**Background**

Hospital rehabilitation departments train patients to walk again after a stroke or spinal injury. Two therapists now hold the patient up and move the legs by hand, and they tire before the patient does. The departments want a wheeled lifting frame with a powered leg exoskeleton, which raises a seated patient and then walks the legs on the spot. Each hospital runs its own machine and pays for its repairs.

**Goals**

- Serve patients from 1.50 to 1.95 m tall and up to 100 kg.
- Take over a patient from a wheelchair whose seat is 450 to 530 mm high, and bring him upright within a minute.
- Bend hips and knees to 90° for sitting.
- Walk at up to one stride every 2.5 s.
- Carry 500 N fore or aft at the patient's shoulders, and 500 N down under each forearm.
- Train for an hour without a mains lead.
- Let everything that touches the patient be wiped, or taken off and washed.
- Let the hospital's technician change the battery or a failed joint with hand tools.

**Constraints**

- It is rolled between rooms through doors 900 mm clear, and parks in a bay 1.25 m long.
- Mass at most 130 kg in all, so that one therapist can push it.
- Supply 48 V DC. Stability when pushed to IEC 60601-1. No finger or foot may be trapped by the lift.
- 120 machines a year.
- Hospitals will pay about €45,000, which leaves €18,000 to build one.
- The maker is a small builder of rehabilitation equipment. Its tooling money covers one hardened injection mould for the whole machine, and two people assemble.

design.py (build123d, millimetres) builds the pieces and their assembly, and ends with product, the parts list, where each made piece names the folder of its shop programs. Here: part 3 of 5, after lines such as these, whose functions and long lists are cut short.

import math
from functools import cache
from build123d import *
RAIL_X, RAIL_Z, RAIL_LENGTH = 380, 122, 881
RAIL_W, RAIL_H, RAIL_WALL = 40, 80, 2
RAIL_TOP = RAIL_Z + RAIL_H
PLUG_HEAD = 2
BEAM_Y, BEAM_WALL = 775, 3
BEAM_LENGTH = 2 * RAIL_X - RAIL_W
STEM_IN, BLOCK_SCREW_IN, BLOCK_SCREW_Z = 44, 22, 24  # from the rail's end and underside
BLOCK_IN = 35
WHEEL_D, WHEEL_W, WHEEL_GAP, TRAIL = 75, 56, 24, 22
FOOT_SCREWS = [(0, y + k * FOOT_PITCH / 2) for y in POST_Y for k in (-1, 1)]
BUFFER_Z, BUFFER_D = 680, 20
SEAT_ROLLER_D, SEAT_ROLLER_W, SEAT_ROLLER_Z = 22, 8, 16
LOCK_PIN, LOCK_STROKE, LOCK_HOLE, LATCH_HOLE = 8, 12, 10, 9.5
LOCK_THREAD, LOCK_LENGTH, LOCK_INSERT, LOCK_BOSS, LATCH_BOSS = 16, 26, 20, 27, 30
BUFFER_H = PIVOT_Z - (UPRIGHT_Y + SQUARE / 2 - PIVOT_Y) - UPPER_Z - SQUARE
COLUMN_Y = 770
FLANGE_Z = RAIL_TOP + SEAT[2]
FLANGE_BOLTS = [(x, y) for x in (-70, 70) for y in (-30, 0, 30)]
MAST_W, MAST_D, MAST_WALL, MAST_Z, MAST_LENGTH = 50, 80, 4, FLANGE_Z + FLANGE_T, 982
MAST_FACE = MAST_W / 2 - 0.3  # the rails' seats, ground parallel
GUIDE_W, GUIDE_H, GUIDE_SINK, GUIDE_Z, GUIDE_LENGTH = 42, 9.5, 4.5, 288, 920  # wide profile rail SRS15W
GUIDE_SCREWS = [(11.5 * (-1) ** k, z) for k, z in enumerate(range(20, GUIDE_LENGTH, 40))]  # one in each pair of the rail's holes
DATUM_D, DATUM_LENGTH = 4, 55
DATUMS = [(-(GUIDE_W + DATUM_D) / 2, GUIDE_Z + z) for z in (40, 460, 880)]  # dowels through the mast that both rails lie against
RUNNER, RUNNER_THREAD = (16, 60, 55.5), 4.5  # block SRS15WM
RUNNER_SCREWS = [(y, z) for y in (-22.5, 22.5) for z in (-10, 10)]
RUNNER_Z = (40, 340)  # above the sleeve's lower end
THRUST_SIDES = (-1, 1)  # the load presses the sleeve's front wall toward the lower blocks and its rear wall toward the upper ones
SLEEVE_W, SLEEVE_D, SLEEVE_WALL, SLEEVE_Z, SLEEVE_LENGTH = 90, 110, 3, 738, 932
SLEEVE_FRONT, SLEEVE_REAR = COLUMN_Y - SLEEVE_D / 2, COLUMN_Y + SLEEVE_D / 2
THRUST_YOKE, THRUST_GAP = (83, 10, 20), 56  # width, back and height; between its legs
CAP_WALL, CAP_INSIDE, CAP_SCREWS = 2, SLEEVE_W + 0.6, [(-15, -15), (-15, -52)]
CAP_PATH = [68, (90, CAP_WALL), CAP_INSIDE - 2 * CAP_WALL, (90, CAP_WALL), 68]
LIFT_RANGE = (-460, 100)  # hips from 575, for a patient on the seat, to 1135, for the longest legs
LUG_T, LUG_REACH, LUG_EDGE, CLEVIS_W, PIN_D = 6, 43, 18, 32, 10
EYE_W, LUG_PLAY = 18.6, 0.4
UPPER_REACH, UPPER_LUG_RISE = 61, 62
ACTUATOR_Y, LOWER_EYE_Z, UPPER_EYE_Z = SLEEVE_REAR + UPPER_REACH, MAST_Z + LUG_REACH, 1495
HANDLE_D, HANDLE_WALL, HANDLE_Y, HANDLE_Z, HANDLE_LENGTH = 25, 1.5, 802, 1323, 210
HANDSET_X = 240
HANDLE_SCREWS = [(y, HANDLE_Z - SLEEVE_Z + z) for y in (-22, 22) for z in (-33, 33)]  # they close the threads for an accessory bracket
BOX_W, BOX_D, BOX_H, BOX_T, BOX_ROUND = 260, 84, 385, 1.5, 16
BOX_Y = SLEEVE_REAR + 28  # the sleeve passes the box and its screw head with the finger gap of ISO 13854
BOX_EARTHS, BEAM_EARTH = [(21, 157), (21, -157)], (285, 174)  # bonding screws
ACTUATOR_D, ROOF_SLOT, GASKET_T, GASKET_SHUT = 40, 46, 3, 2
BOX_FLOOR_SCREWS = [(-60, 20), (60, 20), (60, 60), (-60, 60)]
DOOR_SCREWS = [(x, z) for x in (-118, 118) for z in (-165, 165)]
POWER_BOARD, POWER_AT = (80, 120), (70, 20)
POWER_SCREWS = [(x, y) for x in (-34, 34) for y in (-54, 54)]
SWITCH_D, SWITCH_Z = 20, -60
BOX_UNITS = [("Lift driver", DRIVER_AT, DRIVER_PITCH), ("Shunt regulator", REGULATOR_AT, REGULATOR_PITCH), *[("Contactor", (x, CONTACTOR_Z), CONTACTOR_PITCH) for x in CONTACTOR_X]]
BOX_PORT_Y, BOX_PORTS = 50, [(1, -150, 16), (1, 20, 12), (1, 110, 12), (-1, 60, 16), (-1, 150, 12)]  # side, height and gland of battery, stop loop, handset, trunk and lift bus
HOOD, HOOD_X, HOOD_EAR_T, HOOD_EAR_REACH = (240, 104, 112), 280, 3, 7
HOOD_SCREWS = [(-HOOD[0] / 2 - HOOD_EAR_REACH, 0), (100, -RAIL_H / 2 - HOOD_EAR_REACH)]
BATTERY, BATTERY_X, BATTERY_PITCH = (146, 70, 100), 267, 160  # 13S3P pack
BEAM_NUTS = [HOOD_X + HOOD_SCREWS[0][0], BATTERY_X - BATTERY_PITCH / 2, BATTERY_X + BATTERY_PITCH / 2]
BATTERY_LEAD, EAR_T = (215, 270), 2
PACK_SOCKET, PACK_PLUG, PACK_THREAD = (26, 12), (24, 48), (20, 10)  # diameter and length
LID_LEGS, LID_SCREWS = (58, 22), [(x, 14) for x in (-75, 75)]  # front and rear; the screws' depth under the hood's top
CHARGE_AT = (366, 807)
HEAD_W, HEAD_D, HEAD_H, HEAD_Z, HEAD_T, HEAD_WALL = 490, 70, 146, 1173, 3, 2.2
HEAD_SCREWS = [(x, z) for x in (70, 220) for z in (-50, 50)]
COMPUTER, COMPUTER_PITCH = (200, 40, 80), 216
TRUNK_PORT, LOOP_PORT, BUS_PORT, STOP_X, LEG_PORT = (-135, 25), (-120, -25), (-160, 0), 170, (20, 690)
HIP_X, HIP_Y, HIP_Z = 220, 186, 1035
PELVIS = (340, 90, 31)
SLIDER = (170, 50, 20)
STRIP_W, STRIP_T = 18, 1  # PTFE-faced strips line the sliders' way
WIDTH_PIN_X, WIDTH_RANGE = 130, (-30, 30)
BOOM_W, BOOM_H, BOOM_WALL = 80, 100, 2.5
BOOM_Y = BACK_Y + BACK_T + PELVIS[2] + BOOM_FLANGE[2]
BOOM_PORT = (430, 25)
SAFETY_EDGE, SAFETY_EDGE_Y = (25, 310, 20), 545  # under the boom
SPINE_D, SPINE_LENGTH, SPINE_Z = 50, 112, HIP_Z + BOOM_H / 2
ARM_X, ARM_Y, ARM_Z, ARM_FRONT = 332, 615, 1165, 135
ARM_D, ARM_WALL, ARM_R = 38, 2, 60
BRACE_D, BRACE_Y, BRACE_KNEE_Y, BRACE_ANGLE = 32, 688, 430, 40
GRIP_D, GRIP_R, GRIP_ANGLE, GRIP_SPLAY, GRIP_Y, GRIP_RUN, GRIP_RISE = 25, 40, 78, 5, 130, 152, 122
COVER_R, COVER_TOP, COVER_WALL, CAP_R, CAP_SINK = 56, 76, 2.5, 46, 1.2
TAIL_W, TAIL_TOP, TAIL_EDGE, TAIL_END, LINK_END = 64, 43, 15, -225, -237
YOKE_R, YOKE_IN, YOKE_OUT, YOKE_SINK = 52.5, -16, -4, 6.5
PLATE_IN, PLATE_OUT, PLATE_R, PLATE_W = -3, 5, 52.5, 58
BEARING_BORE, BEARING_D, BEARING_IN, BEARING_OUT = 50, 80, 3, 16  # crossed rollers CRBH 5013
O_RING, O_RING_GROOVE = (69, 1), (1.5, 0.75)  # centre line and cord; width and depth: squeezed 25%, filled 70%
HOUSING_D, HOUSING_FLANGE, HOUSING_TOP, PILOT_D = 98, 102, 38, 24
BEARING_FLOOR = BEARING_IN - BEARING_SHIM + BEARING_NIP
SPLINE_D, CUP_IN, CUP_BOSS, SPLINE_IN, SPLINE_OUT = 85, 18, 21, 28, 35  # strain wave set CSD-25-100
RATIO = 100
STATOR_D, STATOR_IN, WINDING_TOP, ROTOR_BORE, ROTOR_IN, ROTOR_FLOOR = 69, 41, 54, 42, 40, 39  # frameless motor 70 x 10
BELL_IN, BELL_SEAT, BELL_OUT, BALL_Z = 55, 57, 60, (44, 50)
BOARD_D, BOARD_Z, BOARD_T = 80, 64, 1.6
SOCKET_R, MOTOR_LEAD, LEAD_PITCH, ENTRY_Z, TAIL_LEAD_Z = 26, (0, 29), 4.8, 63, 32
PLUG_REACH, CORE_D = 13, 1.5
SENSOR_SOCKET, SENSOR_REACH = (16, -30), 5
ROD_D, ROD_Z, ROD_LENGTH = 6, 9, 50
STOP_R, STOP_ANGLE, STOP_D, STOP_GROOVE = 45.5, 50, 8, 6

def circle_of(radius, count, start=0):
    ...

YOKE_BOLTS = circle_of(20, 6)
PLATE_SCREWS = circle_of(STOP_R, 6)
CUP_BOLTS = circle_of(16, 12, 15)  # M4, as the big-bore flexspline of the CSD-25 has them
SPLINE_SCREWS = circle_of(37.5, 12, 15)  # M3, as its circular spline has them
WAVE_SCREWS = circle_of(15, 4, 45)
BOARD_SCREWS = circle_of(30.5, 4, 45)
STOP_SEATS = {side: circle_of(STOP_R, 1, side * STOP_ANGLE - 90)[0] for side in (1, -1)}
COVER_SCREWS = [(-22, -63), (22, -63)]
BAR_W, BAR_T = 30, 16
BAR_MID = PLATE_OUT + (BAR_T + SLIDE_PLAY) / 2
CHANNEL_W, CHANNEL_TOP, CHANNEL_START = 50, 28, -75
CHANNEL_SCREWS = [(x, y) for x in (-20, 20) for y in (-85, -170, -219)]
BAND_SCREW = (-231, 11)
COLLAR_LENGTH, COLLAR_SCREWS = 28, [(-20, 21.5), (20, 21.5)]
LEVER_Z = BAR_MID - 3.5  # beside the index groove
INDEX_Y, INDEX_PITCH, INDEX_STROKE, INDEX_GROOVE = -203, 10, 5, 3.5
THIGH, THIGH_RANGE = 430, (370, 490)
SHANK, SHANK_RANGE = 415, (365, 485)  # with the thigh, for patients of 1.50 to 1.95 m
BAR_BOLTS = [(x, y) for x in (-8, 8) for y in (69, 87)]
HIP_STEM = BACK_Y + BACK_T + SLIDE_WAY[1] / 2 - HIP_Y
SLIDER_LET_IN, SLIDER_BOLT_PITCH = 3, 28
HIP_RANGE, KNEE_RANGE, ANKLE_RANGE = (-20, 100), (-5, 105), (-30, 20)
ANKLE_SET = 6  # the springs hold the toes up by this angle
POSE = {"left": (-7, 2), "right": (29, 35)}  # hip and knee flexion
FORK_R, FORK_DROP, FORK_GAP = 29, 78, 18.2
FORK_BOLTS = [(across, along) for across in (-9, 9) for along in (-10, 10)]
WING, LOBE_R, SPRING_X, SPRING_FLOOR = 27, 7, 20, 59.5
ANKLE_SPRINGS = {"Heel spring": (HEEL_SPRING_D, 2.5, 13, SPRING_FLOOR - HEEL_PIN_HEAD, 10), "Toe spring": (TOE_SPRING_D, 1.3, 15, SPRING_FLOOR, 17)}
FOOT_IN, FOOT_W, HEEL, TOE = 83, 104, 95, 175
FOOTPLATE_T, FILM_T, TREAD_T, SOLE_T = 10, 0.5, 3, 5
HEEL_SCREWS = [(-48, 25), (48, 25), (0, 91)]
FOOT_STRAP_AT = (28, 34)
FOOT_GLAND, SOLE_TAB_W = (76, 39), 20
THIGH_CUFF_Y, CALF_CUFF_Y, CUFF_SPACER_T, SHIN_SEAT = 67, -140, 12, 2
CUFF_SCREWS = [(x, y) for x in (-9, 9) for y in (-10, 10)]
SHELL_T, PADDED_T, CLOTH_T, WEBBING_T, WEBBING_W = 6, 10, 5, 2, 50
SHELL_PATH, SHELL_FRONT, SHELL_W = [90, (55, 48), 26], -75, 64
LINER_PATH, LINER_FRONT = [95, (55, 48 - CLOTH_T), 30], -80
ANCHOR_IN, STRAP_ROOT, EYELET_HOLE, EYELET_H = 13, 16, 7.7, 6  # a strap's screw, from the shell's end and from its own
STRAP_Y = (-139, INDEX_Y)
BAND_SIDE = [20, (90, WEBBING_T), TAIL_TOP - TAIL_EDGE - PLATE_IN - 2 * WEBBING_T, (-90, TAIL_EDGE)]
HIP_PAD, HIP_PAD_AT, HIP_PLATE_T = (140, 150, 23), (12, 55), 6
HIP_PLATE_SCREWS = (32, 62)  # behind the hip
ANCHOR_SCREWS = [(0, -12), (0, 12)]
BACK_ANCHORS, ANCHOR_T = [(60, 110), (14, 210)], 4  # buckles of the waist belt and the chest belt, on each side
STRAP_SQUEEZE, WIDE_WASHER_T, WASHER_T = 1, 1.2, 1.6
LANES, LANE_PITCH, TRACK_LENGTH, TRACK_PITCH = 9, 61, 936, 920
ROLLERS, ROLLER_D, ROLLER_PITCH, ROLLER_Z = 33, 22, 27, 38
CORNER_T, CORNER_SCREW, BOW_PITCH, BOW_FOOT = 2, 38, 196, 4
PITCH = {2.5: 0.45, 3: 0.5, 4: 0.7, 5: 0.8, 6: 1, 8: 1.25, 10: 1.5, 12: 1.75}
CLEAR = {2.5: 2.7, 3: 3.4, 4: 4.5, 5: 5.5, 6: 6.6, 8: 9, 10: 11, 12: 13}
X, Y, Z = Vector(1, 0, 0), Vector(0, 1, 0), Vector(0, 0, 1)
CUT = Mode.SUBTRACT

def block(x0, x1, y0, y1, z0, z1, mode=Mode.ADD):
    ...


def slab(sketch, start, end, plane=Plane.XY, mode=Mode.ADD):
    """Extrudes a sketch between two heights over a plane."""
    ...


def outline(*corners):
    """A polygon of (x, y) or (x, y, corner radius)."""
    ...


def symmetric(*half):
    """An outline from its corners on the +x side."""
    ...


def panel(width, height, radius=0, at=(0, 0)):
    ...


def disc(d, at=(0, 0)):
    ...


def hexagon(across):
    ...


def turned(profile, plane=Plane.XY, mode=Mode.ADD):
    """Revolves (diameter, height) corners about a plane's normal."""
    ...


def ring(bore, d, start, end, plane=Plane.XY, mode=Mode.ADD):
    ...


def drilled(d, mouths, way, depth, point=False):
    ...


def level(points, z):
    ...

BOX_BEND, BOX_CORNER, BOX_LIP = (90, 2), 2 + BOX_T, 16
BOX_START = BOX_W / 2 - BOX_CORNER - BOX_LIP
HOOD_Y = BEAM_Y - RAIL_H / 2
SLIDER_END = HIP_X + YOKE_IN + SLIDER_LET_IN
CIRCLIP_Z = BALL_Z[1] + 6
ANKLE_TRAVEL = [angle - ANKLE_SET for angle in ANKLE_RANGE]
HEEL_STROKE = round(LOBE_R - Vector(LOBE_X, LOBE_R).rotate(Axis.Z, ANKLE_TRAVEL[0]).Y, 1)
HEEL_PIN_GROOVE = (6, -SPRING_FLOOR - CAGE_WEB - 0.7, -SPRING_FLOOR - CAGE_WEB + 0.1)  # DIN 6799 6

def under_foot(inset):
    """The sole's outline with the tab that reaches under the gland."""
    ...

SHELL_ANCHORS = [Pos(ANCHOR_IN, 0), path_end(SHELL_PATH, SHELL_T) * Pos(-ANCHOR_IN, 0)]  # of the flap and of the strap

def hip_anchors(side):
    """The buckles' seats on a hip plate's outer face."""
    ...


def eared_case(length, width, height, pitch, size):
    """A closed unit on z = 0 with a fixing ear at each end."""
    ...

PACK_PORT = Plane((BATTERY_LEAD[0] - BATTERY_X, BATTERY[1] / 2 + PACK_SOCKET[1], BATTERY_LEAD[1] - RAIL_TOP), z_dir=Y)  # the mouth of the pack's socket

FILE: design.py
def make_battery():
    with BuildPart() as pack:
        add(eared_case(*BATTERY, BATTERY_PITCH, 4))
        slab(disc(PACK_SOCKET[0]), -PACK_SOCKET[1], 0, PACK_PORT)
        drilled(PACK_THREAD[0], [PACK_PORT.origin], -Y, PACK_SOCKET[1])
    return pack.part


def make_battery_plug():
    """z = 0 is the shoulder of its locking sleeve."""
    (d, length), (nose, reach) = PACK_PLUG, PACK_THREAD
    with BuildPart() as plug:
        turned([(0, -reach), (nose - 1, -reach), (nose, 0.5 - reach), (nose, 0), (d, 0), (d, length - 10, 2), (15, length - 10), (13, length), (0, length)])
    return plug.part


def make_stop_button():
    with BuildPart() as button:
        turned([(0, -32), (22, -32), (22, 0), (30, 0), (30, 8), (18, 8), (18, 16), (40, 16), (40, 28, 8), (0, 28)])
    return button.part


def make_main_switch():
    with BuildPart() as switch:
        turned([(0, -18), (SWITCH_D, -18), (SWITCH_D, -6), (SWITCH_D + 0.9, -BOX_T), (SWITCH_D, -BOX_T), (SWITCH_D, 0), (23, 0), (23, 2), (0, 2)])
        slab(outline((-7, 2), (7, 2), (7, 6), (0, 3.5), (-7, 3)), -5, 5, Plane.XZ)
    return switch.part


def make_charge_socket():
    with BuildPart() as socket:
        turned([(0, -14), (12.5, -14), (12.5, -7), (13.4, -BOX_T), (12.5, -BOX_T), (12.5, 0), (16, 0), (15, 2), (6, 2), (6, -8), (0, -8)])
    return socket.part


def make_patient_stop():
    """Sits in the end of a grip tube, under the thumb"""
    stem = GRIP_D - 2 * ARM_WALL - 0.1
    with BuildPart() as button:
        turned([(0, -24), (stem - 1, -24), (stem, -23), (stem, 0), (24, 0), (24, 4), (19, 4), (19, 7, 2), (0, 7)])
    return button.part


def make_safety_edge():
    width, length, height = SAFETY_EDGE
    with BuildPart() as edge:
        slab(symmetric((width / 2, 0), (width / 2, -height, 10)), -length / 2, length / 2, Plane.XZ)
    return edge.part


def make_slide_strip():
    with BuildPart() as liner:
        slab(panel(PELVIS[0], STRIP_W), 0, STRIP_T)
    return liner.part


def make_seat_buffer():
    with BuildPart() as buffer:
        turned([(0, -10), (5, -10), (5, 0), (BUFFER_D, 0), (BUFFER_D, BUFFER_H, 2), (0, BUFFER_H)])
    return buffer.part


def make_handset():
    """Its clip is about the x axis."""
    with BuildPart() as handset:
        slab(outline((-14, 20, 4), (42, 20, 4), (39, -80, 60), (28, -125, 8), (0, -125, 8), (-11, -80, 60)), 15, 35, Plane.XZ)
        fillet(handset.edges().group_by(Axis.Y)[0], 3)
        ring(HANDLE_D, HANDLE_D + 8, -10, 10, Plane.YZ)
        block(-10, 10, -11, 11, -20, 0, CUT)
        slab(panel(44, 16, 7.5, (14, -38)), 35, 35.8, Plane.XZ)
        for x in (2, 26):
            slab(disc(12, (x, -38)), 35, 36.5, Plane.XZ)
        slab(disc(24, (14, -70)), 3, 15, Plane.XZ)  # the therapist's stop
    return handset.part


def make_grip():
    with BuildPart() as grip:
        turned([(GRIP_D - 0.7, 6), (GRIP_D - 0.7, -120), (32, -120), (32, 6, 3)])
    return grip.part


def make_clamp_lever():
    """Its tip is at the origin."""
    with BuildPart() as lever:
        turned([(0, 0), (5, 0), (6, 0.5), (6, 16), (13, 16), (14, 34, 3), (0, 34)])
        slab(outline((0, 24), (42, 32, 2), (42, 39, 2), (0, 33)), -4.5, 4.5, Plane.XZ)
    return lever.part


def make_clamp_knob():
    """The shoulder behind its dog point is at the origin."""
    with BuildPart() as knob:
        turned([(0, -4), (5.5, -4), (5.5, 0), (7, 0), (8, 0.5), (8, 16), (16, 16), (18, 19), (32, 20), (32, 30, 3), (0, 30)])
        drilled(10, level(circle_of(18.5, 7), 18), Z, 20)
    return knob.part


def make_plunger_body():
    """z = 0 is the face of the bar that it locks."""
    with BuildPart() as body:
        turned([(5.05, 1), (10, 1), (10, 10), (12, 10), (12, 20), (5.05, 20)])
        slab(hexagon(12) - disc(5.05), 20, 25)
        ring(5, 8, 4, 7 + INDEX_STROKE, mode=CUT)
    return body.part


def make_plunger_pin():
    with BuildPart() as pin:
        turned([(0, -8), (4.4, -8), (5, -7.7), (5, 4), (7.9, 4), (7.9, 7), (5, 7), (5, 25.2), (12, 25.2), (12, 29), (19, 31), (19, 37, 3), (0, 37)])
    return pin.part


def make_lock_body():
    """z = 0 is its face, and its shoulder seats on the boss."""
    bore = LOCK_PIN + 0.05
    with BuildPart() as body:
        ring(bore, LOCK_THREAD, 0, LOCK_LENGTH)
        slab(hexagon(19) - disc(bore), LOCK_LENGTH, LOCK_LENGTH + 8)
        ring(LOCK_PIN, 12, 8, 11 + LOCK_STROKE, mode=CUT)
    return body.part


def make_lock_pin():
    neck = LOCK_LENGTH + 8.2
    with BuildPart() as pin:
        turned([(0, -LOCK_STROKE), (LOCK_PIN - 2, -LOCK_STROKE), (LOCK_PIN, 1 - LOCK_STROKE), (LOCK_PIN, 8), (11.9, 8), (11.9, 11), (LOCK_PIN, 11), (LOCK_PIN, neck),
                (18, neck), (18, neck + 10), (28, neck + 14), (28, neck + 22, 4), (0, neck + 22)])
    return pin.part


def make_roller_stud():
    """z = 0 is its shoulder."""
    end = -1 - SEAT_ROLLER_W
    with BuildPart() as stud:
        turned([(0, end - 2), (11, end - 2), (11, end), (8, end), (8, -1), (11, -1), (11, 0), (6, 0), (6, 9), (5, 9.5), (0, 9.5)])
        slab(hexagon(4), end - 2, end + 1, mode=CUT)
    return stud.part


def make_ankle_bush():
    with BuildPart() as bush:
        turned([(PIN_D, -6), (12, -6), (12, 0), (18, 0), (18, 1), (PIN_D, 1)])
    return bush.part


def race(bore, d, width, outer):
    """One ring of a bearing; the inner one carries the rolling elements as a ridge."""
    low, high, middle = bore + 0.32 * (d - bore), d - 0.36 * (d - bore), width / 2
    with BuildPart() as part:
        if outer:
            turned([(high, 0), (d - 0.6, 0), (d, 0.3), (d, width - 0.3), (d - 0.6, width), (high, width), (high, middle + 1), (high + 2, middle), (high, middle - 1)])
        else:
            turned([(bore, 0), (low, 0), (low, 0.5), (high - 0.06, 0.5), (high - 0.06, middle - 1), (high + 1.94, middle), (high - 0.06, middle + 1),
                    (high - 0.06, width - 0.5), (low, width - 0.5), (low, width), (bore, width)])
    return part.part


def make_o_ring():
    with BuildPart() as o_ring:
        Torus(O_RING[0] / 2, O_RING[1] / 2)
    return o_ring.part


def make_circular_spline():
    with BuildPart() as spline:
        ring(63.6, SPLINE_D, SPLINE_IN, SPLINE_OUT)
        drilled(CLEAR[3], level(SPLINE_SCREWS, SPLINE_IN), Z, SPLINE_OUT - SPLINE_IN)
    return spline.part


def make_flexspline():
    with BuildPart() as cup:
        turned([(PILOT_D, CUP_IN), (62.4, CUP_IN), (62.4, SPLINE_IN), (63.4, SPLINE_IN), (63.4, SPLINE_OUT - 0.5), (61.4, SPLINE_OUT - 0.5), (61.4, CUP_IN + 0.6),
                (40, CUP_IN + 0.6), (40, CUP_BOSS), (PILOT_D, CUP_BOSS)])
        drilled(CLEAR[4], level(CUP_BOLTS, CUP_IN), Z, CUP_BOSS - CUP_IN)
    return cup.part


def make_wave_generator():
    with BuildPart() as wave:
        ring(PILOT_D, 61.3, SPLINE_IN + 0.5, SPLINE_OUT)
        drilled(3, level(WAVE_SCREWS, SPLINE_IN), Z, SPLINE_OUT - SPLINE_IN)
    return wave.part

def make_stator():
    low, high = STATOR_IN, STATOR_IN + 10
    with BuildPart() as stator:
        turned([(49, low), (51, low), (51, low - 3.5), (65, low - 3.5), (65, low), (STATOR_D, low), (STATOR_D, high), (65, high), (65, WINDING_TOP), (51, WINDING_TOP), (51, high), (49, high)])
    return stator.part


def make_bus_socket():
    """Micro-Fit 3.0, six ways, lying; its mouth is toward +x."""
    with BuildPart() as socket:
        block(-5, 5, -10.8, 10.8, 0, 4.4)
        block(2, 4, -1.5, 1.5, 4.4, 5.6)
        block(-1, 5, -9.3, 9.3, 0.7, 3.7, CUT)
    return socket.part


def make_bus_plug():
    """In its socket's coordinates."""
    with BuildPart() as plug:
        block(5, PLUG_REACH, -9.4, 9.4, 0.2, 4.4)
        block(-0.8, 5, -9.2, 9.2, 0.8, 3.6)
        slab(outline((0.5, 5.7), (2, 5), (2, 5.7), (10, 5.7), (10, 4.4), (12, 4.4), (12, 6.6), (0.5, 6.6)), -1.5, 1.5, Plane.XZ)
    return plug.part


def make_sensor_socket():
    """JST GH, three ways, lying; its mouth is toward +x."""
    with BuildPart() as socket:
        block(-1.6, 2.5, -3.5, 3.5, 0, 4.3)
        block(-0.6, 2.5, -2.6, 2.6, 0.5, 3.7, CUT)
        block(0.3, 1.5, -1.2, 1.2, 3.7, 4.3, CUT)
    return socket.part


def make_sensor_plug():
    """In its socket's coordinates."""
    with BuildPart() as plug:
        block(-0.5, SENSOR_REACH, -2.5, 2.5, 0.6, 2.4)
        slab(outline((0.4, 3), (4.2, 3), (4.2, 2.4), (SENSOR_REACH, 2.4), (SENSOR_REACH, 3.6), (1.5, 3.6), (1.5, 4.1), (0.4, 3.6)), -1, 1, Plane.XZ)
    return plug.part


def make_joint_board():
    with BuildPart() as board:
        slab(disc(BOARD_D), 0, BOARD_T)
        drilled(CLEAR[2.5], level(BOARD_SCREWS, 0), Z, BOARD_T)
        drilled(3, [spot for k in (-5.35, 5.35) for spot in ((SOCKET_R + 0.35, k, 0), (k, -SOCKET_R - 0.35, 0))], Z, BOARD_T)  # Micro-Fit pegs
        drilled(1.5, [(MOTOR_LEAD[0] + k * LEAD_PITCH, MOTOR_LEAD[1], 0) for k in (-1, 0, 1)], Z, BOARD_T)
    return board.part


def make_power_board():
    with BuildPart() as board:
        slab(panel(*POWER_BOARD), 0, BOARD_T)
        drilled(3.2, level(POWER_SCREWS, 0), Z, BOARD_T)
    return board.part


def make_sole_sensor():
    """Lies between sole and footplate, where all force from the ground crosses it"""
    with BuildPart() as film:
        slab(under_foot(0.5), 0, FILM_T)
    return film.part


def make_buckle():
    with BuildPart() as buckle:
        slab(panel(62, 60, 8), 0, 11)
        fillet(buckle.edges().group_by(Axis.Z)[-1], 3)
        block(-31, 31, -25.5, 25.5, 2, 8, CUT)
        for side in (1, -1):
            slab(panel(22, 16, 5, (0, side * 30)), 0, 11, mode=CUT)
            slab(panel(4, 40, 1.5, (side * 23, 0)), 0, 11, mode=CUT)
    return buckle.part


def make_anchor_buckle():
    """Its two screws lie on the y axis, and the strap comes in from +x."""
    with BuildPart() as buckle:
        slab(outline((-10, -19, 8), (16, -29), (46, -29, 3), (46, 29, 3), (16, 29), (-10, 19, 8)), 0, 12)
        block(-10, 16, -29, 29, ANCHOR_T, 12, CUT)
        block(16, 46, -WEBBING_W / 2 - 0.5, WEBBING_W / 2 + 0.5, ANCHOR_T, ANCHOR_T + CLOTH_T, CUT)
        drilled(CLEAR[6], level(ANCHOR_SCREWS, 0), Z, ANCHOR_T)
    return buckle.part


def make_strap_eyelet():
    under = CLOTH_T - STRAP_SQUEEZE
    with BuildPart() as eyelet:
        turned([(5.3, 0), (8, 0), (8, under), (22, under), (22, EYELET_H, 1), (5.3, EYELET_H)])
    return eyelet.part


ROLLER_Y = [(k - (ROLLERS - 1) / 2) * ROLLER_PITCH for k in range(ROLLERS)]


def make_track_channel():
    with BuildPart() as track:
        slab(symmetric((30, 0), (30, 47), (23, 47), (23, 45.5), (28.5, 45.5), (28.5, 2)), -TRACK_LENGTH / 2, TRACK_LENGTH / 2, Plane.XZ)
        drilled(CLEAR[4], [(0, k * TRACK_PITCH / 2, 0) for k in (-1, 1)], Z, 2)
    return track.part


def make_track_rollers():
    with BuildPart() as rollers:
        with Locations([(0, y, ROLLER_Z) for y in ROLLER_Y]):
            Cylinder(ROLLER_D / 2, 45, rotation=(0, 90, 0))
        for side in (1, -1):
            block(side * 22.5, side * 28.5, ROLLER_Y[0] - 4, ROLLER_Y[-1] + 4, ROLLER_Z - 3, ROLLER_Z + 3)
    return rollers.part


def make_bow_handle():
    with BuildPart() as bow:
        slab(symmetric((90, 0), (80, 62, 22)) - symmetric((68, 0), (62, 42, 10)), -10, 10, Plane.XZ)
        fillet([e for e in bow.faces().filter_by(Plane.XZ).edges() if e.center().Z > 1], 5)
        for side in (1, -1):
            slab(panel(44, 28, 6, (side * 85, 0)), 0, BOW_FOOT)
        drilled(CLEAR[4], [(k * BOW_PITCH / 2, 0, 0) for k in (-1, 1)], Z, BOW_FOOT)
    return bow.part


# ---- Where each copy goes, in the order of assembly

PLACES, BODIES, JOINS = {}, {"frame": []}, []
JOINTS, STOPS, COUPLES, FOLLOWERS, DRIVES, SPRINGS, LEG_CABLES = [], [], [], [], [], [], []


def facing(origin, z, x=None):
    return Plane(origin, x_dir=x, z_dir=z).location


def point(frame, *spot):
    return (frame * Pos(*spot)).position


def way(frame, direction):
    return point(frame, *direction) - frame.position


class Bench:
    """The steps of one sub-assembly."""

    def __init__(self, name, body):
        self.name, self.body, self.steps = name, body, []

    def copy(self, piece, place, body=None):
        PLACES.setdefault(piece, []).append(place)
        name = f"{piece}-{len(PLACES[piece])}"
        BODIES.setdefault(body or self.body, []).append(name)
        return name

    def step(self, names, side=None, travel=40):
        self.steps.append({"put": names, **({"from": side, "travel": travel} if side else {})})

    def put(self, piece, places, side=None, travel=40, body=None, **joins):
        """Puts one copy or several, and joins each to the copies named by weld=, glue= and so on."""
        names = [self.copy(piece, place, body) for place in (places if isinstance(places, list) else [places])]
        self.step(names, side, travel)
        for kind, others in joins.items():
            JOINS.extend([name, other, kind] for name in names for other in (others if isinstance(others, list) else [others]))
        return names if isinstance(places, list) else names[0]

    def screws(self, piece, frame, spots, head, travel=40, **more):
        return self.put(piece, [frame * facing(spot, head) for spot in spots], way(frame, head), travel, **more)

    def fit(self, group, side=None, travel=60):
        self.steps.append({"group": group.name, "steps": group.steps})
        self.step(["@" + group.name], side, travel)


def joint(name, kind, on, moves, at, axis, limits=None, between=None, **more):
    JOINTS.append({"name": name, "type": kind, "on": on, "moves": moves, "at": at, "axis": axis, **({"range": list(limits)} if limits else {}), **more})
    if between:
        STOPS.extend({"joint": name, "at": end, "between": between} for end in limits)


def plunger(bench, name, place, body, kind="Plunger", stroke=INDEX_STROKE):
    """An index plunger; gives what the joint that it locks needs to say."""
    pair = [bench.copy(f"{kind} body", place, body), bench.copy(f"{kind} pin", place, name)]
    bench.step(pair, way(place, Z))
    joint(name, "slide", body, name, place.position, way(place, Z), (0, stroke), pair, holds_by=pair)
    return pair[1], {name: stroke}


def castor(bench, name, place, pedals):
    axle = place * facing((TRAIL, 0, WHEEL_D / 2), Y)
    parts = [bench.copy("Castor stem", place), bench.copy("Castor fork", place, f"{name} fork"), bench.copy("Castor wheel", axle, f"{name} wheel")]
    if pedals:
        parts += [bench.copy("Brake pedal", place * Pos(0, -13 * pedals), f"{name} fork"), bench.copy("Steering pedal", place * Pos(0, 13 * pedals), f"{name} fork")]
    bench.step(parts, -Z)
    joint(f"{name} swivel", "hinge", "frame", f"{name} fork", point(place, 0, 0, 110), Z)
    joint(f"{name} wheel", "hinge", f"{name} fork", f"{name} wheel", axle.position, way(axle, Z))


HERE = Location()
SIDES = {"left": 1, "right": -1}
CASTOR_TURN = {"left": (-6, -110), "right": (188, -90)}  # front, rear


def build_base(shop):
    beam = shop.put("Rear beam", facing((-BEAM_LENGTH / 2, BEAM_Y, RAIL_Z + RAIL_H / 2), X, Y))
    rails = {hand: shop.put(f"{hand.title()} rail", facing((s * RAIL_X, PLUG_HEAD, RAIL_Z + RAIL_H / 2), Y, X), X * s, weld=beam) for hand, s in SIDES.items()}  # MIG
    shop.put("Mast seat", Pos(0, COLUMN_Y, RAIL_TOP), Z, weld=beam)
    shop.screws("Rivet nut M4", HERE, [(x, BEAM_Y, RAIL_TOP) for x in BEAM_NUTS], Z, crimp=beam)
    earth = [(BEAM_EARTH[0], BEAM_Y - RAIL_H / 2, BEAM_EARTH[1])]
    shop.screws("Rivet nut M4", HERE, earth, -Y, crimp=beam)
    shop.screws("Black screw M4x10", HERE, earth, -Y)
    shop.screws("Rivet nut M4", Pos(HOOD_X, BEAM_Y), level(HOOD_SCREWS[1:], RAIL_TOP), Z, crimp=rails["left"])
    for hand, s in SIDES.items():
        shop.screws("Rivet nut M5", Pos(s * RAIL_X, 0), level(FOOT_SCREWS, RAIL_TOP), Z, crimp=rails[hand])
        for end, y, inward, turn in zip(("front", "rear"), (PLUG_HEAD, PLUG_HEAD + RAIL_LENGTH), (1, -1), CASTOR_TURN[hand]):
            mouth = Pos(s * RAIL_X, y, RAIL_Z)
            shop.put("Castor block", mouth * facing((0, inward * BLOCK_IN, RAIL_WALL), Z, X * inward), Y * -inward, 80)
            shop.screws("Black screw M6x12", mouth, [(s * RAIL_W / 2, inward * BLOCK_SCREW_IN, BLOCK_SCREW_Z)], X * s)
            castor(shop, f"{hand} {end}", Pos(s * RAIL_X, y + inward * STEM_IN) * Rot(0, 0, turn), s * (end == "front"))
            shop.put("Rail plug", mouth * facing((0, 0, RAIL_H / 2), Y * -inward, X), Y * -inward, press=rails[hand])


HEAD = facing((0, SLEEVE_FRONT - HEAD_T, HEAD_Z), -Y, X)  # the head plate's front face
BOX = Pos(0, BOX_Y, MAST_Z + BOX_T + BOX_H / 2)  # the middle of the control box's front
STANDOFF = 8
POWER = BOX * facing((POWER_AT[0], STANDOFF, POWER_AT[1]), Y, -X)
LUG_X = [k * ((EYE_W + LUG_T) / 2 + LUG_PLAY) for k in (-1, 1)]


def clevis_pin(bench, middle, body=None):
    """A pin along a frame's z, with its E-clip."""
    head = middle * Pos(0, 0, -CLEVIS_W / 2)
    pin = bench.put("Clevis pin", head, way(middle, -Z), 40, body)
    bench.put("E-clip", head * Pos(0, 0, CLEVIS_W + 0.35), way(middle, -X), 20, body, snap=pin)


def cable_gland(bench, size, face, wall):
    bench.screws(f"Gland M{size}", face, [(0, 0, 0)], Z)
    bench.screws(f"Gland nut M{size}", face, [(0, 0, -wall)], -Z)


def thrust_yoke(bench, row):
    """Goes up the sleeve from its open end."""
    side = THRUST_SIDES[row]
    wall = facing((0, COLUMN_Y + side * (SLEEVE_D / 2 - SLEEVE_WALL), SLEEVE_Z + RUNNER_Z[row]), Z, X * -side)
    bench.put("Thrust yoke", wall, -Z, RUNNER_Z[row] + THRUST_YOKE[2], "carriage")
    bench.screws("Button screw M5x12", wall, [(0, -SLEEVE_WALL, 0)], -Y, body="carriage")


def build_column(shop):
    column = Bench("mast", "frame")
    flange = column.put("Mast flange", Pos(0, COLUMN_Y, FLANGE_Z))
    mast = column.put("Mast", Pos(0, COLUMN_Y, MAST_Z), Z, weld=flange)
    column.put("Lug", [facing((x, ACTUATOR_Y, LOWER_EYE_Z), X, Y) for x in LUG_X], Z, weld=flange)
    column.put("Datum dowel", [facing((-DATUM_LENGTH / 2, COLUMN_Y + y, z), X) for y, z in DATUMS], X, 60, press=mast)
    shop.fit(column, Z)
    shop.screws("Cap screw M10x22", Pos(0, COLUMN_Y), level(FLANGE_BOLTS, MAST_Z), Z)
    for s in SIDES.values():
        face = facing((s * MAST_FACE, COLUMN_Y, 0), Z, X * s)
        guide = [shop.copy("Guide rail", face * Pos(0, 0, GUIDE_Z)), *[shop.copy("Guide block", face * Pos(0, 0, SLEEVE_Z + z), "carriage") for z in RUNNER_Z]]
        shop.step(guide, X * s)
        seats = [(GUIDE_H - GUIDE_SINK, y, GUIDE_Z + z) for y, z in GUIDE_SCREWS]
        covered = [seat for seat in seats if any(abs(seat[2] - SLEEVE_Z - z) < RUNNER[2] / 2 + 4 for z in RUNNER_Z)]
        for spots in ([seat for seat in seats if seat not in covered], covered):
            shop.screws("Cap screw M4x10", face, spots, X)
        shop.steps[-1]["aside"] = {runner: Z * 80 for runner in guide[1:]}
        for runner, z in zip(guide[1:], RUNNER_Z):
            shop.put("Block shim", face * facing((RUNNER[0], 0, SLEEVE_Z + z), X, Y), X * s, body="carriage", glue=runner)

    carriage = Bench("carriage", "carriage")
    sleeve = carriage.put("Column sleeve", Pos(0, COLUMN_Y, SLEEVE_Z))
    doubler = carriage.put("Lug doubler", facing((0, SLEEVE_REAR, UPPER_EYE_Z + (UPPER_LUG_RISE - LUG_EDGE) / 2), Y, X), Y, weld=sleeve)
    carriage.put("Upper lug", [facing((x, ACTUATOR_Y, UPPER_EYE_Z), X, -Z) for x in LUG_X], Y, weld=doubler)
    boom = carriage.put("Boom", facing((0, BOOM_Y, HIP_Z), Y, X), -Y, weld=sleeve)
    carriage.put("Head plate", HEAD * Pos(0, 0, -HEAD_T), -Y, weld=sleeve)
    carriage.put("Boom flange", facing((0, BOOM_Y, HIP_Z), -Y, X), -Y, weld=boom)
    spine = carriage.put("Spine", Pos(0, ARM_Y, SPINE_Z), Z, weld=boom)
    handles = []
    for hand, s in SIDES.items():
        arm = carriage.put("Arm tube", facing((s * BOOM_W / 2, ARM_Y, ARM_Z), Z * s, X * s), X * s, weld=spine)
        carriage.put(f"{hand.title()} brace", Pos(s * BOOM_W / 2, BRACE_Y, HIP_Z), -Z, weld=[boom, arm])
        handles.append(carriage.put("Rear handle", facing((s * SLEEVE_W / 2, HANDLE_Y, HANDLE_Z), X * s), X * s, weld=sleeve))
    thrust_yoke(carriage, 1)
    shop.fit(carriage, Z, 500)
    thrust_yoke(shop, 0)  # the carriage's weight seats both yokes before the blocks' screws are tightened
    for outward, reach in ((X, BOOM_W / 2), (-X, BOOM_W / 2), (Y, SPINE_D / 2)):
        shop.put("Cable bush", Pos(0, ARM_Y, ARM_Z) * facing(outward * (reach - BOOM_WALL), -outward), body="carriage", press=spine)
        shop.steps[-1]["path"] = [outward * -10, Z * 60]
    shop.put("Spine plug", Pos(0, ARM_Y, SPINE_Z + SPINE_LENGTH), Z, body="carriage", press=spine)
    top = Pos(0, COLUMN_Y, SLEEVE_Z + SLEEVE_LENGTH)
    shop.put("Column cap", top * facing((CAP_INSIDE / 2 + CAP_WALL, 0, -CAP_PATH[0]), -X, Z), Z, 90, "carriage")
    for s, handle in zip(SIDES.values(), handles):
        spots = [(s * SLEEVE_W / 2, y, at + z) for at in RUNNER_Z for y, z in RUNNER_SCREWS] + [(s * SLEEVE_W / 2, y, z) for y, z in HANDLE_SCREWS]
        shop.screws("Button screw M4x8", Pos(0, COLUMN_Y, SLEEVE_Z), spots, X * s, body="carriage")
        shop.screws("Button screw M3x6", top, [(s * (CAP_INSIDE / 2 + CAP_WALL), y, z) for y, z in CAP_SCREWS], X * s, body="carriage")
        for spot, head in (((s * BOOM_W / 2, BOOM_PORT[0], HIP_Z + BOOM_PORT[1]), X * s), ((s * LEG_PORT[0], LEG_PORT[1], SPINE_Z), Z)):
            shop.screws("Cable bush", HERE, [spot], head, body="carriage", press=boom)
        shop.put("Round plug", facing((s * (SLEEVE_W / 2 + HANDLE_LENGTH), HANDLE_Y, HANDLE_Z), X * s), X * s, body="carriage", press=handle)
    shop.screws("Cable bush", HERE, [(0, LEG_PORT[1], SPINE_Z)], Z, body="carriage", press=boom)
    shop.put("Safety edge", Pos(0, SAFETY_EDGE_Y, HIP_Z - BOOM_H / 2), -Z, body="carriage", glue=boom)
    shop.put("Handset", Pos(HANDSET_X, HANDLE_Y, HANDLE_Z), X, 60, "carriage", clamp=handles[0])


def build_electrics(shop):
    box = Bench("control box", "frame")
    wall = box.put("Box wall", BOX * facing((BOX_START, BOX_D, 0), -Y, X))
    box.put("Box floor", Pos(0, BOX_Y, MAST_Z), -Z, weld=wall)  # TIG
    roof = box.put("Box top", BOX * Pos(0, 0, BOX_H / 2), Z, weld=wall)
    box.put("Standoff", [POWER * Pos(x, y, -STANDOFF) for x, y in POWER_SCREWS], -Y, press=wall)
    door = BOX * facing((0, BOX_D, 0), Y, -X)
    units = [(piece, BOX * facing((x, BOX_T, z), Y, Z), [(k * pitch / 2, 0) for k in (-1, 1)]) for piece, (x, z), pitch in BOX_UNITS]
    box.put("Stud", [seat * Pos(x, y, -BOX_T) for _, seat, ears in units for x, y in ears], -Y, press=wall)
    box.screws("Black screw M4x10", BOX, [(x, 0, z) for x, z in BOX_EARTHS], -Y)
    box.screws("Lock nut M4", BOX, [(x, BOX_T, z) for x, z in BOX_EARTHS], Y)
    for x, z in DOOR_SCREWS:
        box.put("Clinch nut", door * facing((x, z, -BOX_T), -Z), press=wall)
        box.steps[-1]["path"] = [Y * -5, X * math.copysign(30, x), Y * 40]
    for s, z, size in BOX_PORTS:
        cable_gland(box, size, BOX * facing((s * BOX_W / 2, BOX_PORT_Y, z), X * s), BOX_T)
    box.put("Power board", POWER, Y, 100)
    box.screws("Button screw M3x6", POWER, level(POWER_SCREWS, BOARD_T), Z)
    box.screws("Main switch", BOX, [(BOX_W / 2, BOX_PORT_Y, SWITCH_Z)], X, snap=wall)
    shop.steps += [{"group": box.name, "steps": box.steps}, {"put": ["@" + box.name], "path": [Z * 70, Y * 120]}]
    shop.screws("Button screw M5x10", Pos(0, BOX_Y, MAST_Z), level(BOX_FLOOR_SCREWS, BOX_T), Z)
    for piece, seat, ears in units:
        shop.put(piece, seat, Y, 100)
        shop.screws("Lock nut M3", seat, level(ears, EAR_T), Z)

    jack = Bench("actuator", "frame")
    actuator = [jack.copy("Actuator case", Pos(0, ACTUATOR_Y, LOWER_EYE_Z)), jack.copy("Actuator rod", Pos(0, ACTUATOR_Y, UPPER_EYE_Z), "carriage")]
    jack.step(actuator)
    jack.put("Roof gasket", BOX * Pos(0, ACTUATOR_Y - BOX_Y, BOX_H / 2 + BOX_T), Z, 920, glue=roof)
    shop.fit(jack, Y, 100)
    clevis_pin(shop, facing((0, ACTUATOR_Y, LOWER_EYE_Z), X, -Y))
    clevis_pin(shop, facing((0, ACTUATOR_Y, UPPER_EYE_Z), -X, -Y), "carriage")
    # Lift and legs move together while the patient rises; in gait the lift stands still. The actuator only pushes, so it cannot draw the carriage down on anything.
    # The seat must be out for the last 170: the safety edge stops on a stowed one.
    joint("lift", "slide", "frame", "carriage", (0, COLUMN_Y, HIP_Z), Z, LIFT_RANGE, after=SITTING | SEAT_OUT)
    DRIVES.append({"joint": "lift", "by": actuator, "rated": 4000, "peak": 4000, "speed": 15, "brake": True})
    shop.put("Box door", BOX * facing((0, BOX_D + BOX_T, -BOX_H / 2), -Y, Z))
    shop.steps[-1]["path"] = [Z * GASKET_T, Y * 60]
    shop.screws("Button screw M3x6", door, level(DOOR_SCREWS, BOX_T), Z)

    battery, hood = Pos(BATTERY_X, BEAM_Y, RAIL_TOP), Pos(HOOD_X, BEAM_Y, RAIL_TOP)
    lid = Bench("battery hood", "frame")
    cover = lid.put("Battery hood", facing((HOOD_X, HOOD_Y, RAIL_TOP), Y, Z))
    for s in SIDES.values():
        end = lid.put("Hood end", facing((HOOD_X + s * (HOOD[0] / 2 - BOX_T), HOOD_Y + HOOD[1] / 2, RAIL_TOP), X * s, Y * s), X * s, weld=cover)  # TIG
    for spot, turn, wall in zip(HOOD_SCREWS, (-90, 0), (end, cover)):
        lid.put("Hood ear", hood * Pos(*spot) * Rot(0, 0, turn), -Z, weld=wall)
    rear_edge = Pos(BATTERY_X, HOOD_Y + HOOD[1], RAIL_TOP + HOOD[2])
    lid.screws("Clinch nut", rear_edge, [(x, -BOX_T, -depth) for x, depth in LID_SCREWS], -Y, press=cover)
    lid.screws("Charge socket", HERE, [(*CHARGE_AT, RAIL_TOP + HOOD[2])], Z, snap=cover)
    shop.fit(lid, Z, 130)
    shop.screws("Button screw M4x10", hood, level(HOOD_SCREWS, HOOD_EAR_T), Z)
    shop.put("Battery", battery, Z, 130)
    shop.screws("Button screw M4x10", battery, [(k * BATTERY_PITCH / 2, 0, EAR_T) for k in (-1, 1)], Z)
    shop.put("Battery lid", rear_edge * facing((0, BOX_T, -LID_LEGS[1] - BOX_BEND[1]), -Y, Z), Z, 70)
    shop.screws("Button screw M3x6", rear_edge, [(x, BOX_T, -depth) for x, depth in LID_SCREWS], Y)
    shop.put("Battery plug", battery * PACK_PORT.location, Y)

    shop.body = "carriage"
    shop.put("Gait computer", HEAD, Z, 150)
    shop.screws("Button screw M3x5", HEAD, [(k * COMPUTER_PITCH / 2, 0, EAR_T) for k in (-1, 1)], Z)
    for port, size in ((TRUNK_PORT, 16), (LOOP_PORT, 12), (BUS_PORT, 12)):
        cable_gland(shop, size, HEAD * facing((*port, -HEAD_T), -Z), HEAD_T)
    shop.screws("Stop button", HEAD, [(STOP_X, 0, -HEAD_T)], -Z)
    shop.screws("Stop button nut", HEAD, [(STOP_X, 0, 0)], Z)
    for hand, s in SIDES.items():
        half = Bench(f"{hand} head shell", "carriage")
        shell = half.put(f"{hand.title()} head shell", HEAD)
        for x, z in HEAD_SCREWS:
            post = half.put("Shell post", HEAD * Pos(s * x, z), Y, 80, glue=shell)
            half.screws("Insert M6", HEAD, [(s * x, z, 0)], -Z, press=post)
        shop.fit(half, X * s, 260)
        shop.screws("Button screw M6x10", HEAD, [(s * x, z, -HEAD_T) for x, z in HEAD_SCREWS], -Z)


def clocked(link):
    """On the right the end bell and the board stand a quarter turn round, so that one socket faces backward."""
    return link * Rot(0, 0, 0 if way(link, Z).X > 0 else -90)


def sensor_port(link):
    return clocked(link) * Pos(*SENSOR_SOCKET, BOARD_Z + BOARD_T) * Rot(0, 0, -90)


def build_drive(name, link, yoke, on, moves, side, axis, limits, yoke_name, after):
    """One joint with the link below it. side: where the stop dowel goes; after: the pose in which the leg clears the wide pad."""
    drive, out, rotor = Bench(f"{name} drive", moves), way(link, Z), f"{name} rotor"
    hub = drive.put("Output hub", yoke, body=on)
    drive.put("Inner shim", yoke * Pos(0, 0, BEARING_FLOOR), out, body=on)
    rings = [drive.copy("Roller inner ring", yoke * Pos(0, 0, BEARING_IN), on), drive.copy("Roller outer ring", link * Pos(0, 0, BEARING_IN))]
    drive.step(rings, out)
    housing = drive.put("Drive housing", link, out)
    carrier = Bench(f"{name} link", moves)
    plate = carrier.put("Link plate", link)
    stop = carrier.put("Stop dowel", link * Pos(*STOP_SEATS[side], YOKE_OUT - STOP_GROOVE + 0.5), -out, press=plate)
    carrier.put("Outer shim", link * Pos(0, 0, BEARING_FLOOR), out)
    drive.fit(carrier, -out)
    drive.screws("Sunk screw M4x16", link, level(PLATE_SCREWS, PLATE_IN), -Z)
    drive.put("Shaft seal", link * Pos(0, 0, PLATE_IN), -out, press=plate)
    drive.put("Hub ring", yoke, out, body=on)
    drive.put("O-ring", link * Pos(0, 0, SPLINE_IN - O_RING_GROOVE[1] / 2), out)
    drive.put("Circular spline", link, out)
    cup = drive.put("Flexspline", yoke, out, body=on)
    drive.screws("Cap screw M4x12", yoke, level(CUP_BOLTS, CUP_BOSS), Z, body=on)
    rod = drive.put("Encoder rod", yoke * Pos(0, 0, ROD_Z), out, body=on, press=hub)
    drive.put("Encoder magnet", yoke * Pos(0, 0, ROD_Z + ROD_LENGTH), out, body=on, glue=rod)

    # The motor is built on the bench, where both ends of its shaft can be backed up; the bearings guide the rotor before its magnets enter the stator.
    motor, spindle, field = Bench(f"{name} motor", moves), Bench(rotor, rotor), Bench(f"{name} stator", moves)
    rotor_cup = spindle.put("Rotor cup", link)
    shaft = spindle.put("Rotor shaft", link, out, press=rotor_cup)
    magnets = spindle.put("Motor rotor", link, out, glue=rotor_cup)
    wave = spindle.put("Wave generator", link, -out)
    spindle.screws("Cap screw M3x10", link, level(WAVE_SCREWS, ROTOR_FLOOR), Z)
    bell = motor.put("End bell", clocked(link))
    for z in BALL_Z:
        balls = [motor.copy("Ball inner ring", link * Pos(0, 0, z), rotor), motor.copy("Ball outer ring", link * Pos(0, 0, z))]
        motor.step(balls, out)
        JOINS.extend([[balls[0], shaft, "press"], [balls[1], bell, "glue"]])
    stator = field.put("Motor stator", link, out, glue=field.put("Motor ring", link))
    motor.fit(field, -out)
    motor.fit(spindle, -out)
    motor.put("Circlip", link * Pos(0, 0, CIRCLIP_Z), out, body=rotor, snap=shaft)
    drive.fit(motor, out)
    drive.screws("Cap screw M3x40", link, level(SPLINE_SCREWS, BELL_OUT), Z, 50)  # grade 12.9, as all cap screws of the drive
    drive.put("Board spacer", [link * Pos(x, y, BELL_OUT) for x, y in BOARD_SCREWS], out)
    card = Bench(f"{name} board", moves)
    board = card.put("Joint board", clocked(link) * Pos(0, 0, BOARD_Z))
    ports = [clocked(link) * Rot(0, 0, turn) * Pos(SOCKET_R, 0, BOARD_Z + BOARD_T) for turn in (0, -90)]
    sockets = card.put("Bus socket", ports, out, solder=board)
    sensor_socket = card.put("Sensor socket", sensor_port(link), out, solder=board)
    drive.fit(card, out)
    drive.screws("Cap screw M2.5x10", link, level(BOARD_SCREWS, BOARD_Z + BOARD_T), Z)
    for port, socket in zip(ports, sockets):
        last = "knee" in name and way(port, X).dot(way(link, -Y)) > 0.5
        drive.put("Bus terminator" if last else "Bus plug", port, way(port, X), 8, snap=socket)
    if "knee" in name:
        drive.put("Sensor plug", sensor_port(link), way(sensor_port(link), X), 8, snap=sensor_socket)

    drive.put("Link sleeve", link, out)
    drive.screws("Cap screw M5x30", link, level(CHANNEL_SCREWS, CHANNEL_TOP), Z)
    skin = Bench(f"{name} cover", moves)
    cover = skin.put("Left cover" if out.X > 0 else "Right cover", link)
    skin.screws("Insert M3", link, level(COVER_SCREWS, PLATE_OUT), -Z, press=cover)
    rear = X if out.X > 0 else -X
    skin.screws("Relief bush", link, [rear * (COVER_R - 0.4) + Z * ENTRY_Z], rear, press=cover)
    skin.put("Drive cap", link * Pos(0, 0, COVER_TOP - CAP_SINK), out, glue=cover)
    drive.fit(skin, out, 90)
    drive.screws("Sunk screw M3x12", link, level(COVER_SCREWS, PLATE_IN), -Z)
    grip = drive.put("Thigh cable sleeve" if "hip" in name else "Sensor sleeve", link * facing((0, TAIL_END - 1, TAIL_LEAD_Z), -Y), out)
    drive.put("End band", link, out, 50, clamp=grip)  # its notch squeezes the sleeve on the lead that leaves
    for k in (1, -1):
        drive.screws("Sunk screw M3x16", link, [(k * (TAIL_W / 2 + 1), *BAND_SCREW)], X * k)

    JOINS.extend([[rings[0], hub, "press"], [rings[1], housing, "press"]])
    joint(name, "hinge", on, moves, point(link, 0, 0, 10), axis, limits, [stop, yoke_name], after=after)
    joint(rotor, "hinge", moves, rotor, point(link, 0, 0, BALL_Z[1]), axis)
    COUPLES.append({"follows": rotor, "drive": name, "ratio": RATIO, "between": [wave, cup], "unit": True})
    DRIVES.append({"joint": name, "by": [stator, magnets], "rated": 47, "peak": 91, "speed": 178, "brake": False})
    return drive, plate


def strap_fixing(bench, anchor):
    """An eyelet and its screw, along a frame's z, that clamp a strap to its seat."""
    bench.put("Strap eyelet", anchor, way(anchor, Z), 15)
    bench.screws("Black screw M5x12", anchor, [(0, 0, EYELET_H)], Z, 15)


def cuff(bench, frame, screw, flap, lift, strap, hang):
    """A shell with its flap and strap screwed to its ends, and its liner. lift turns the open flap up from straight ahead; the strap hangs toward hang."""
    inward, start, wrap = way(frame, Z), frame * Pos(SHELL_FRONT, 0), Bench(f"{bench.body} cuff", bench.body)
    shell = wrap.put("Cuff shell", start)
    front, rear = (start * anchor * facing((0, 0, 0), -Z) for anchor in SHELL_ANCHORS)
    wrap.put(flap, facing(front.position, X, -Y) * Rot(0, 0, -lift) * Pos(-STRAP_ROOT, 0, -CLOTH_T * (inward.X > 0)), -inward, 15)
    strap_fixing(wrap, front)
    back = way(rear, Z)
    wrap.put(strap, facing(rear.position, back, hang - back * hang.dot(back)) * Pos(-STRAP_ROOT, 0), back, 15)
    strap_fixing(wrap, rear)
    bench.fit(wrap, inward)
    bench.screws(screw, frame, level(CUFF_SCREWS, SHELL_T), Z, 26)
    bench.put("Cuff liner", frame * Pos(LINER_FRONT, 0, SHELL_T), inward, 15, glue=shell)


def anchor_buckle(bench, seat):
    bench.put("Anchor buckle", seat, way(seat, Z), 15)
    bench.screws("Button screw M6x10", seat, level(ANCHOR_SCREWS, ANCHOR_T), Z, 15)


FLAP_LIFT = {"left": (52, -48), "right": (24, 14)}  # thigh, calf
STRAP_HANG = {"left": -Z, "right": (-Z).rotate(Axis.Y, -5)}
RAISED = {"lift": LIFT_RANGE[1]}

def build_leg(shop, hand):
    s, number = SIDES[hand], 1 + (hand == "right")
    hip_angle, knee_angle = POSE[hand]
    hip, thigh, knee, shank, ankle, foot = (f"{hand} {part}" for part in ("hip bracket", "thigh", "thigh bar", "shank", "shank bar", "foot"))
    out = X * s
    upright = facing((s * HIP_X, HIP_Y, HIP_Z), out, Y * s)
    hip_yoke = upright * Rot(0, 0, 90 * s)
    thigh_link = upright * Rot(0, 0, -s * hip_angle)
    knee_axis = thigh_link * Pos(0, -THIGH)
    knee_yoke = knee_axis * Rot(0, 0, 180)
    shank_link = knee_axis * Rot(0, 0, s * knee_angle)
    midplane = facing((0, 0, BAR_MID), Z * s, X * s)  # x backward on both hands
    thigh_bar, shank_bar = knee_axis * midplane, shank_link * Pos(0, -SHANK) * midplane
    lock = midplane * facing((BAR_W / 2, INDEX_Y, 0), X)

    def inner(frame, y, z):
        return frame * facing((0, y, z), -Z, X * s)

    leg, thigh_plate = build_drive(f"{hand} hip", thigh_link, hip_yoke, hip, thigh, -s, -X, [a - hip_angle for a in HIP_RANGE], f"Hip yoke-{number}", {f"{hand} knee": -knee_angle})
    leg.put("Thigh collar", thigh_link * Pos(0, LINK_END), way(thigh_link, -Y))
    leg.screws("Cap screw M4x35", thigh_link, [(x, LINK_END - COLLAR_LENGTH, z) for x, z in COLLAR_SCREWS], -Y)
    pad = leg.put("Thigh pad", inner(thigh_link, -160, PLATE_IN), -out, glue=thigh_plate)
    for piece, y in zip(("Pad band", "Pierced band"), STRAP_Y):
        leg.put(piece, thigh_link * facing((s * (TAIL_W / 2 + 2 * WEBBING_T + BAND_SIDE[0]), y, PLATE_IN), Z, X * -s), out, 60, glue=pad)
    leg.put("Band tab", thigh_link * facing((s * (TAIL_W / 2 + WEBBING_T), STRAP_Y[0], 2), X * s, Z), way(thigh_bar, X), 10, sew=f"Pad band-{number}")

    lower, _ = build_drive(f"{hand} knee", shank_link, knee_yoke, knee, shank, -s, X, [a - knee_angle for a in KNEE_RANGE], f"Knee yoke-{number}", {f"{hand} hip": 45 - hip_angle})
    pedal = Bench(foot, foot)
    bar = pedal.put("Shank bar", shank_bar, body=ankle)
    for k in (1, -1):
        pedal.screws("Ankle bush", shank_bar, [(0, 0, k * BAR_T / 2)], Z * k, body=ankle, press=bar)
    up = way(shank_bar, Y)
    sprung = Bench(f"{hand} ankle fork", foot)
    tilted = shank_bar * Rot(0, 0, -ANKLE_SET)
    fork, rise = sprung.put("Ankle fork", tilted), way(tilted, Y)
    cage, head = f"{hand} heel pin", tilted * facing((SPRING_X, 0, 0), Y, -X)
    for piece, x, rides, pushes in (("Heel spring", SPRING_X, cage, cage), ("Toe spring", -SPRING_X, foot, ankle)):
        floor = tilted * facing((x, -SPRING_FLOOR, 0), Y)
        SPRINGS.append({"copy": sprung.put(piece, floor, rise, 80, rides), "from": [foot, floor.position], "to": [pushes, point(floor, 0, 0, ANKLE_SPRINGS[piece][3])]})
    heel_pin = sprung.put("Heel pin", head, rise, 100, cage)
    keeper = sprung.put("Heel clip", head * Pos(0, 0, HEEL_PIN_GROOVE[1]), way(tilted, X), 20, cage, snap=heel_pin)
    pedal.fit(sprung, -rise)
    clevis_pin(pedal, shank_bar * facing((0, 0, 0), Z * -s, -X))
    sole = tilted * facing((0, -FORK_DROP, -s * FOOT_IN), Y, Z)  # the footplate's top

    def layer(depth, thickness):
        """A flat piece under the foot, turned over on the right."""
        return sole * (Pos(0, 0, -depth - thickness) if s > 0 else Pos(0, 0, -depth) * Rot(0, 180, 0))

    deck = Bench(f"{hand} footplate", foot)
    footplate = deck.put("Footplate", layer(0, FOOTPLATE_T))
    deck.screws("Gland M12", sole, [(s * FOOT_GLAND[0], FOOT_GLAND[1], 0)], Z)
    pedal.fit(deck, -rise)
    pedal.screws("Button screw M6x20", sole, [(s * FOOT_IN + x, y, -FOOTPLATE_T) for x, y in FORK_BOLTS], -Z)
    film = pedal.put("Sole sensor", layer(FOOTPLATE_T, FILM_T), -rise, 10, glue=footplate)
    for piece in ("Tread", "Heel tread"):
        pedal.put(piece, sole, rise, 10, glue=footplate)
    heel = Bench(f"{hand} heel", foot)
    cup = heel.put("Heel cup", sole)
    for piece, k in (("Foot strap", s), ("Foot tab", -s)):
        anchor = sole * facing((k * FOOT_W / 2, *FOOT_STRAP_AT), X * k, (0, -1, -0.05))
        heel.put("Insert M5", anchor, X * k, press=cup)
        heel.put(piece, anchor * Pos(-STRAP_ROOT, 0), X * k)
        strap_fixing(heel, anchor)
    pedal.fit(heel, rise, 20)
    pedal.screws("Tapping screw 2.9x19", sole, level(HEEL_SCREWS, -FOOTPLATE_T), -Z)
    pedal.put("Sole", layer(FOOTPLATE_T + FILM_T, SOLE_T), -rise, glue=film)
    joint(f"{hand} ankle", "hinge", ankle, foot, shank_bar.position, -X, ANKLE_TRAVEL, after=RAISED)
    joint(cage, "slide", foot, cage, head.position, -rise, (0, HEEL_STROKE))
    FOLLOWERS.append({"joint": cage, "between": [heel_pin, bar], "toward": -1})
    ends = [(f"{hand} ankle", ANKLE_TRAVEL[0], bar, heel_pin), (f"{hand} ankle", ANKLE_TRAVEL[1], bar, fork), (cage, 0, keeper, fork), (cage, HEEL_STROKE, heel_pin, footplate)]
    STOPS.extend({"joint": name, "at": at, "between": pair} for name, at, *pair in ends)
    lower.fit(pedal, -up, 80)
    pin, pulled = plunger(lower, f"{hand} shank plunger", shank_link * lock, shank)
    joint(f"{hand} shank length", "slide", shank, ankle, point(shank_link, 0, INDEX_Y, BAR_MID), -up, [n - SHANK for n in SHANK_RANGE], [pin, bar], holds_by=[pin, bar], after=pulled | RAISED)

    lower.put("Knee yoke", knee_yoke, -out, body=knee)
    lower.screws("Cap screw M6x16", knee_yoke, level(YOKE_BOLTS, YOKE_IN + YOKE_SINK), -Z, body=knee)
    bar = lower.put("Thigh bar", thigh_bar, out, body=knee)
    lower.screws("Cap screw M6x25", knee_axis, level(BAR_BOLTS, BAR_MID + BAR_T / 2), Z, body=knee)
    spacer = lower.put("Cuff spacer", shank_link * facing((0, CALF_CUFF_Y, PLATE_IN), -Z, X), -out)
    lower.put("Shin pad", facing(point(shank_link, 0, -176, PLATE_IN - SHIN_SEAT - CLOTH_T * (s < 0)), -X, -up), -out, glue=spacer)
    cuff(lower, inner(shank_link, CALF_CUFF_Y, PLATE_IN - CUFF_SPACER_T), "Sunk screw M5x25", "Calf flap", FLAP_LIFT[hand][1], "Calf strap", -up)
    lower.body = knee
    cuff(lower, inner(knee_axis, THIGH_CUFF_Y, YOKE_IN), "Sunk screw M5x12", "Thigh flap", FLAP_LIFT[hand][0], f"{hand.title()} thigh strap", STRAP_HANG[hand])
    leg.fit(lower, way(thigh_link, -Y), 170)
    pin, pulled = plunger(leg, f"{hand} thigh plunger", thigh_link * lock, thigh)
    clamp, tip = f"{hand} thigh clamp", thigh_link * facing((s * BAR_W / 2, LINK_END - COLLAR_LENGTH / 2, LEVER_Z), X * s, -Y)
    lever = leg.put("Clamp lever", tip, way(tip, Z), body=clamp)
    joint(clamp, "screw", thigh, clamp, tip.position, way(tip, Z), (0, 90), pitch=PITCH[6], holds_by=[lever, bar])
    joint(f"{hand} thigh length", "slide", thigh, knee, point(thigh_link, 0, INDEX_Y, BAR_MID), way(thigh_link, -Y), [n - THIGH for n in THIGH_RANGE], [pin, bar], holds_by=[pin, bar], after=pulled | RAISED | {clamp: 90})

    leg.body = hip
    leg.put("Hip yoke", hip_yoke, -out)
    leg.screws("Cap screw M6x16", hip_yoke, level(YOKE_BOLTS, YOKE_IN + YOKE_SINK), -Z)
    slider = leg.put("Hip slider", facing((s * SLIDER_END, HIP_Y + HIP_STEM, HIP_Z), Y, out), -out)
    leg.screws("Cap screw M8x25", hip_yoke, [(k * SLIDER_BOLT_PITCH / 2, -HIP_STEM, YOKE_OUT) for k in (-1, 1)], Z)
    flank = inner(upright, 0, YOKE_IN)
    plate = leg.put(f"{hand.title()} hip plate", flank, -out)
    leg.screws("Sunk screw M6x16", flank, [(back, 0, HIP_PLATE_T) for back in HIP_PLATE_SCREWS], Z)
    for seat in hip_anchors(s):
        anchor_buckle(leg, flank * seat)
    leg.put("Hip pad", flank * Pos(HIP_PAD_AT[0], -s * HIP_PAD_AT[1], HIP_PLATE_T), -out, glue=plate)
    shop.fit(leg, -Y, 40)
    pin, pulled = plunger(shop, f"{hand} width plunger", facing((s * WIDTH_PIN_X, HIP_Y + HIP_STEM + SLIDER[2] / 2, HIP_Z), Y), "carriage")
    joint(f"{hand} hip width", "slide", "carriage", hip, (s * WIDTH_PIN_X, HIP_Y + HIP_STEM, HIP_Z), out, WIDTH_RANGE, [pin, slider], holds_by=[pin, slider], after=pulled)
    wire_leg(s, (thigh, thigh_link), (shank, shank_link), (foot, sole))


def run(body, frame, *stops):
    """Points of a cable on one body, each as (x, y, z, heading)."""
    return [[body, point(frame, x, y, z), way(frame, heading)] for x, y, z, heading in stops]


def cable(d, *runs):
    return {"d": d, "finish": "black rubber", "through": sum(runs, [])}
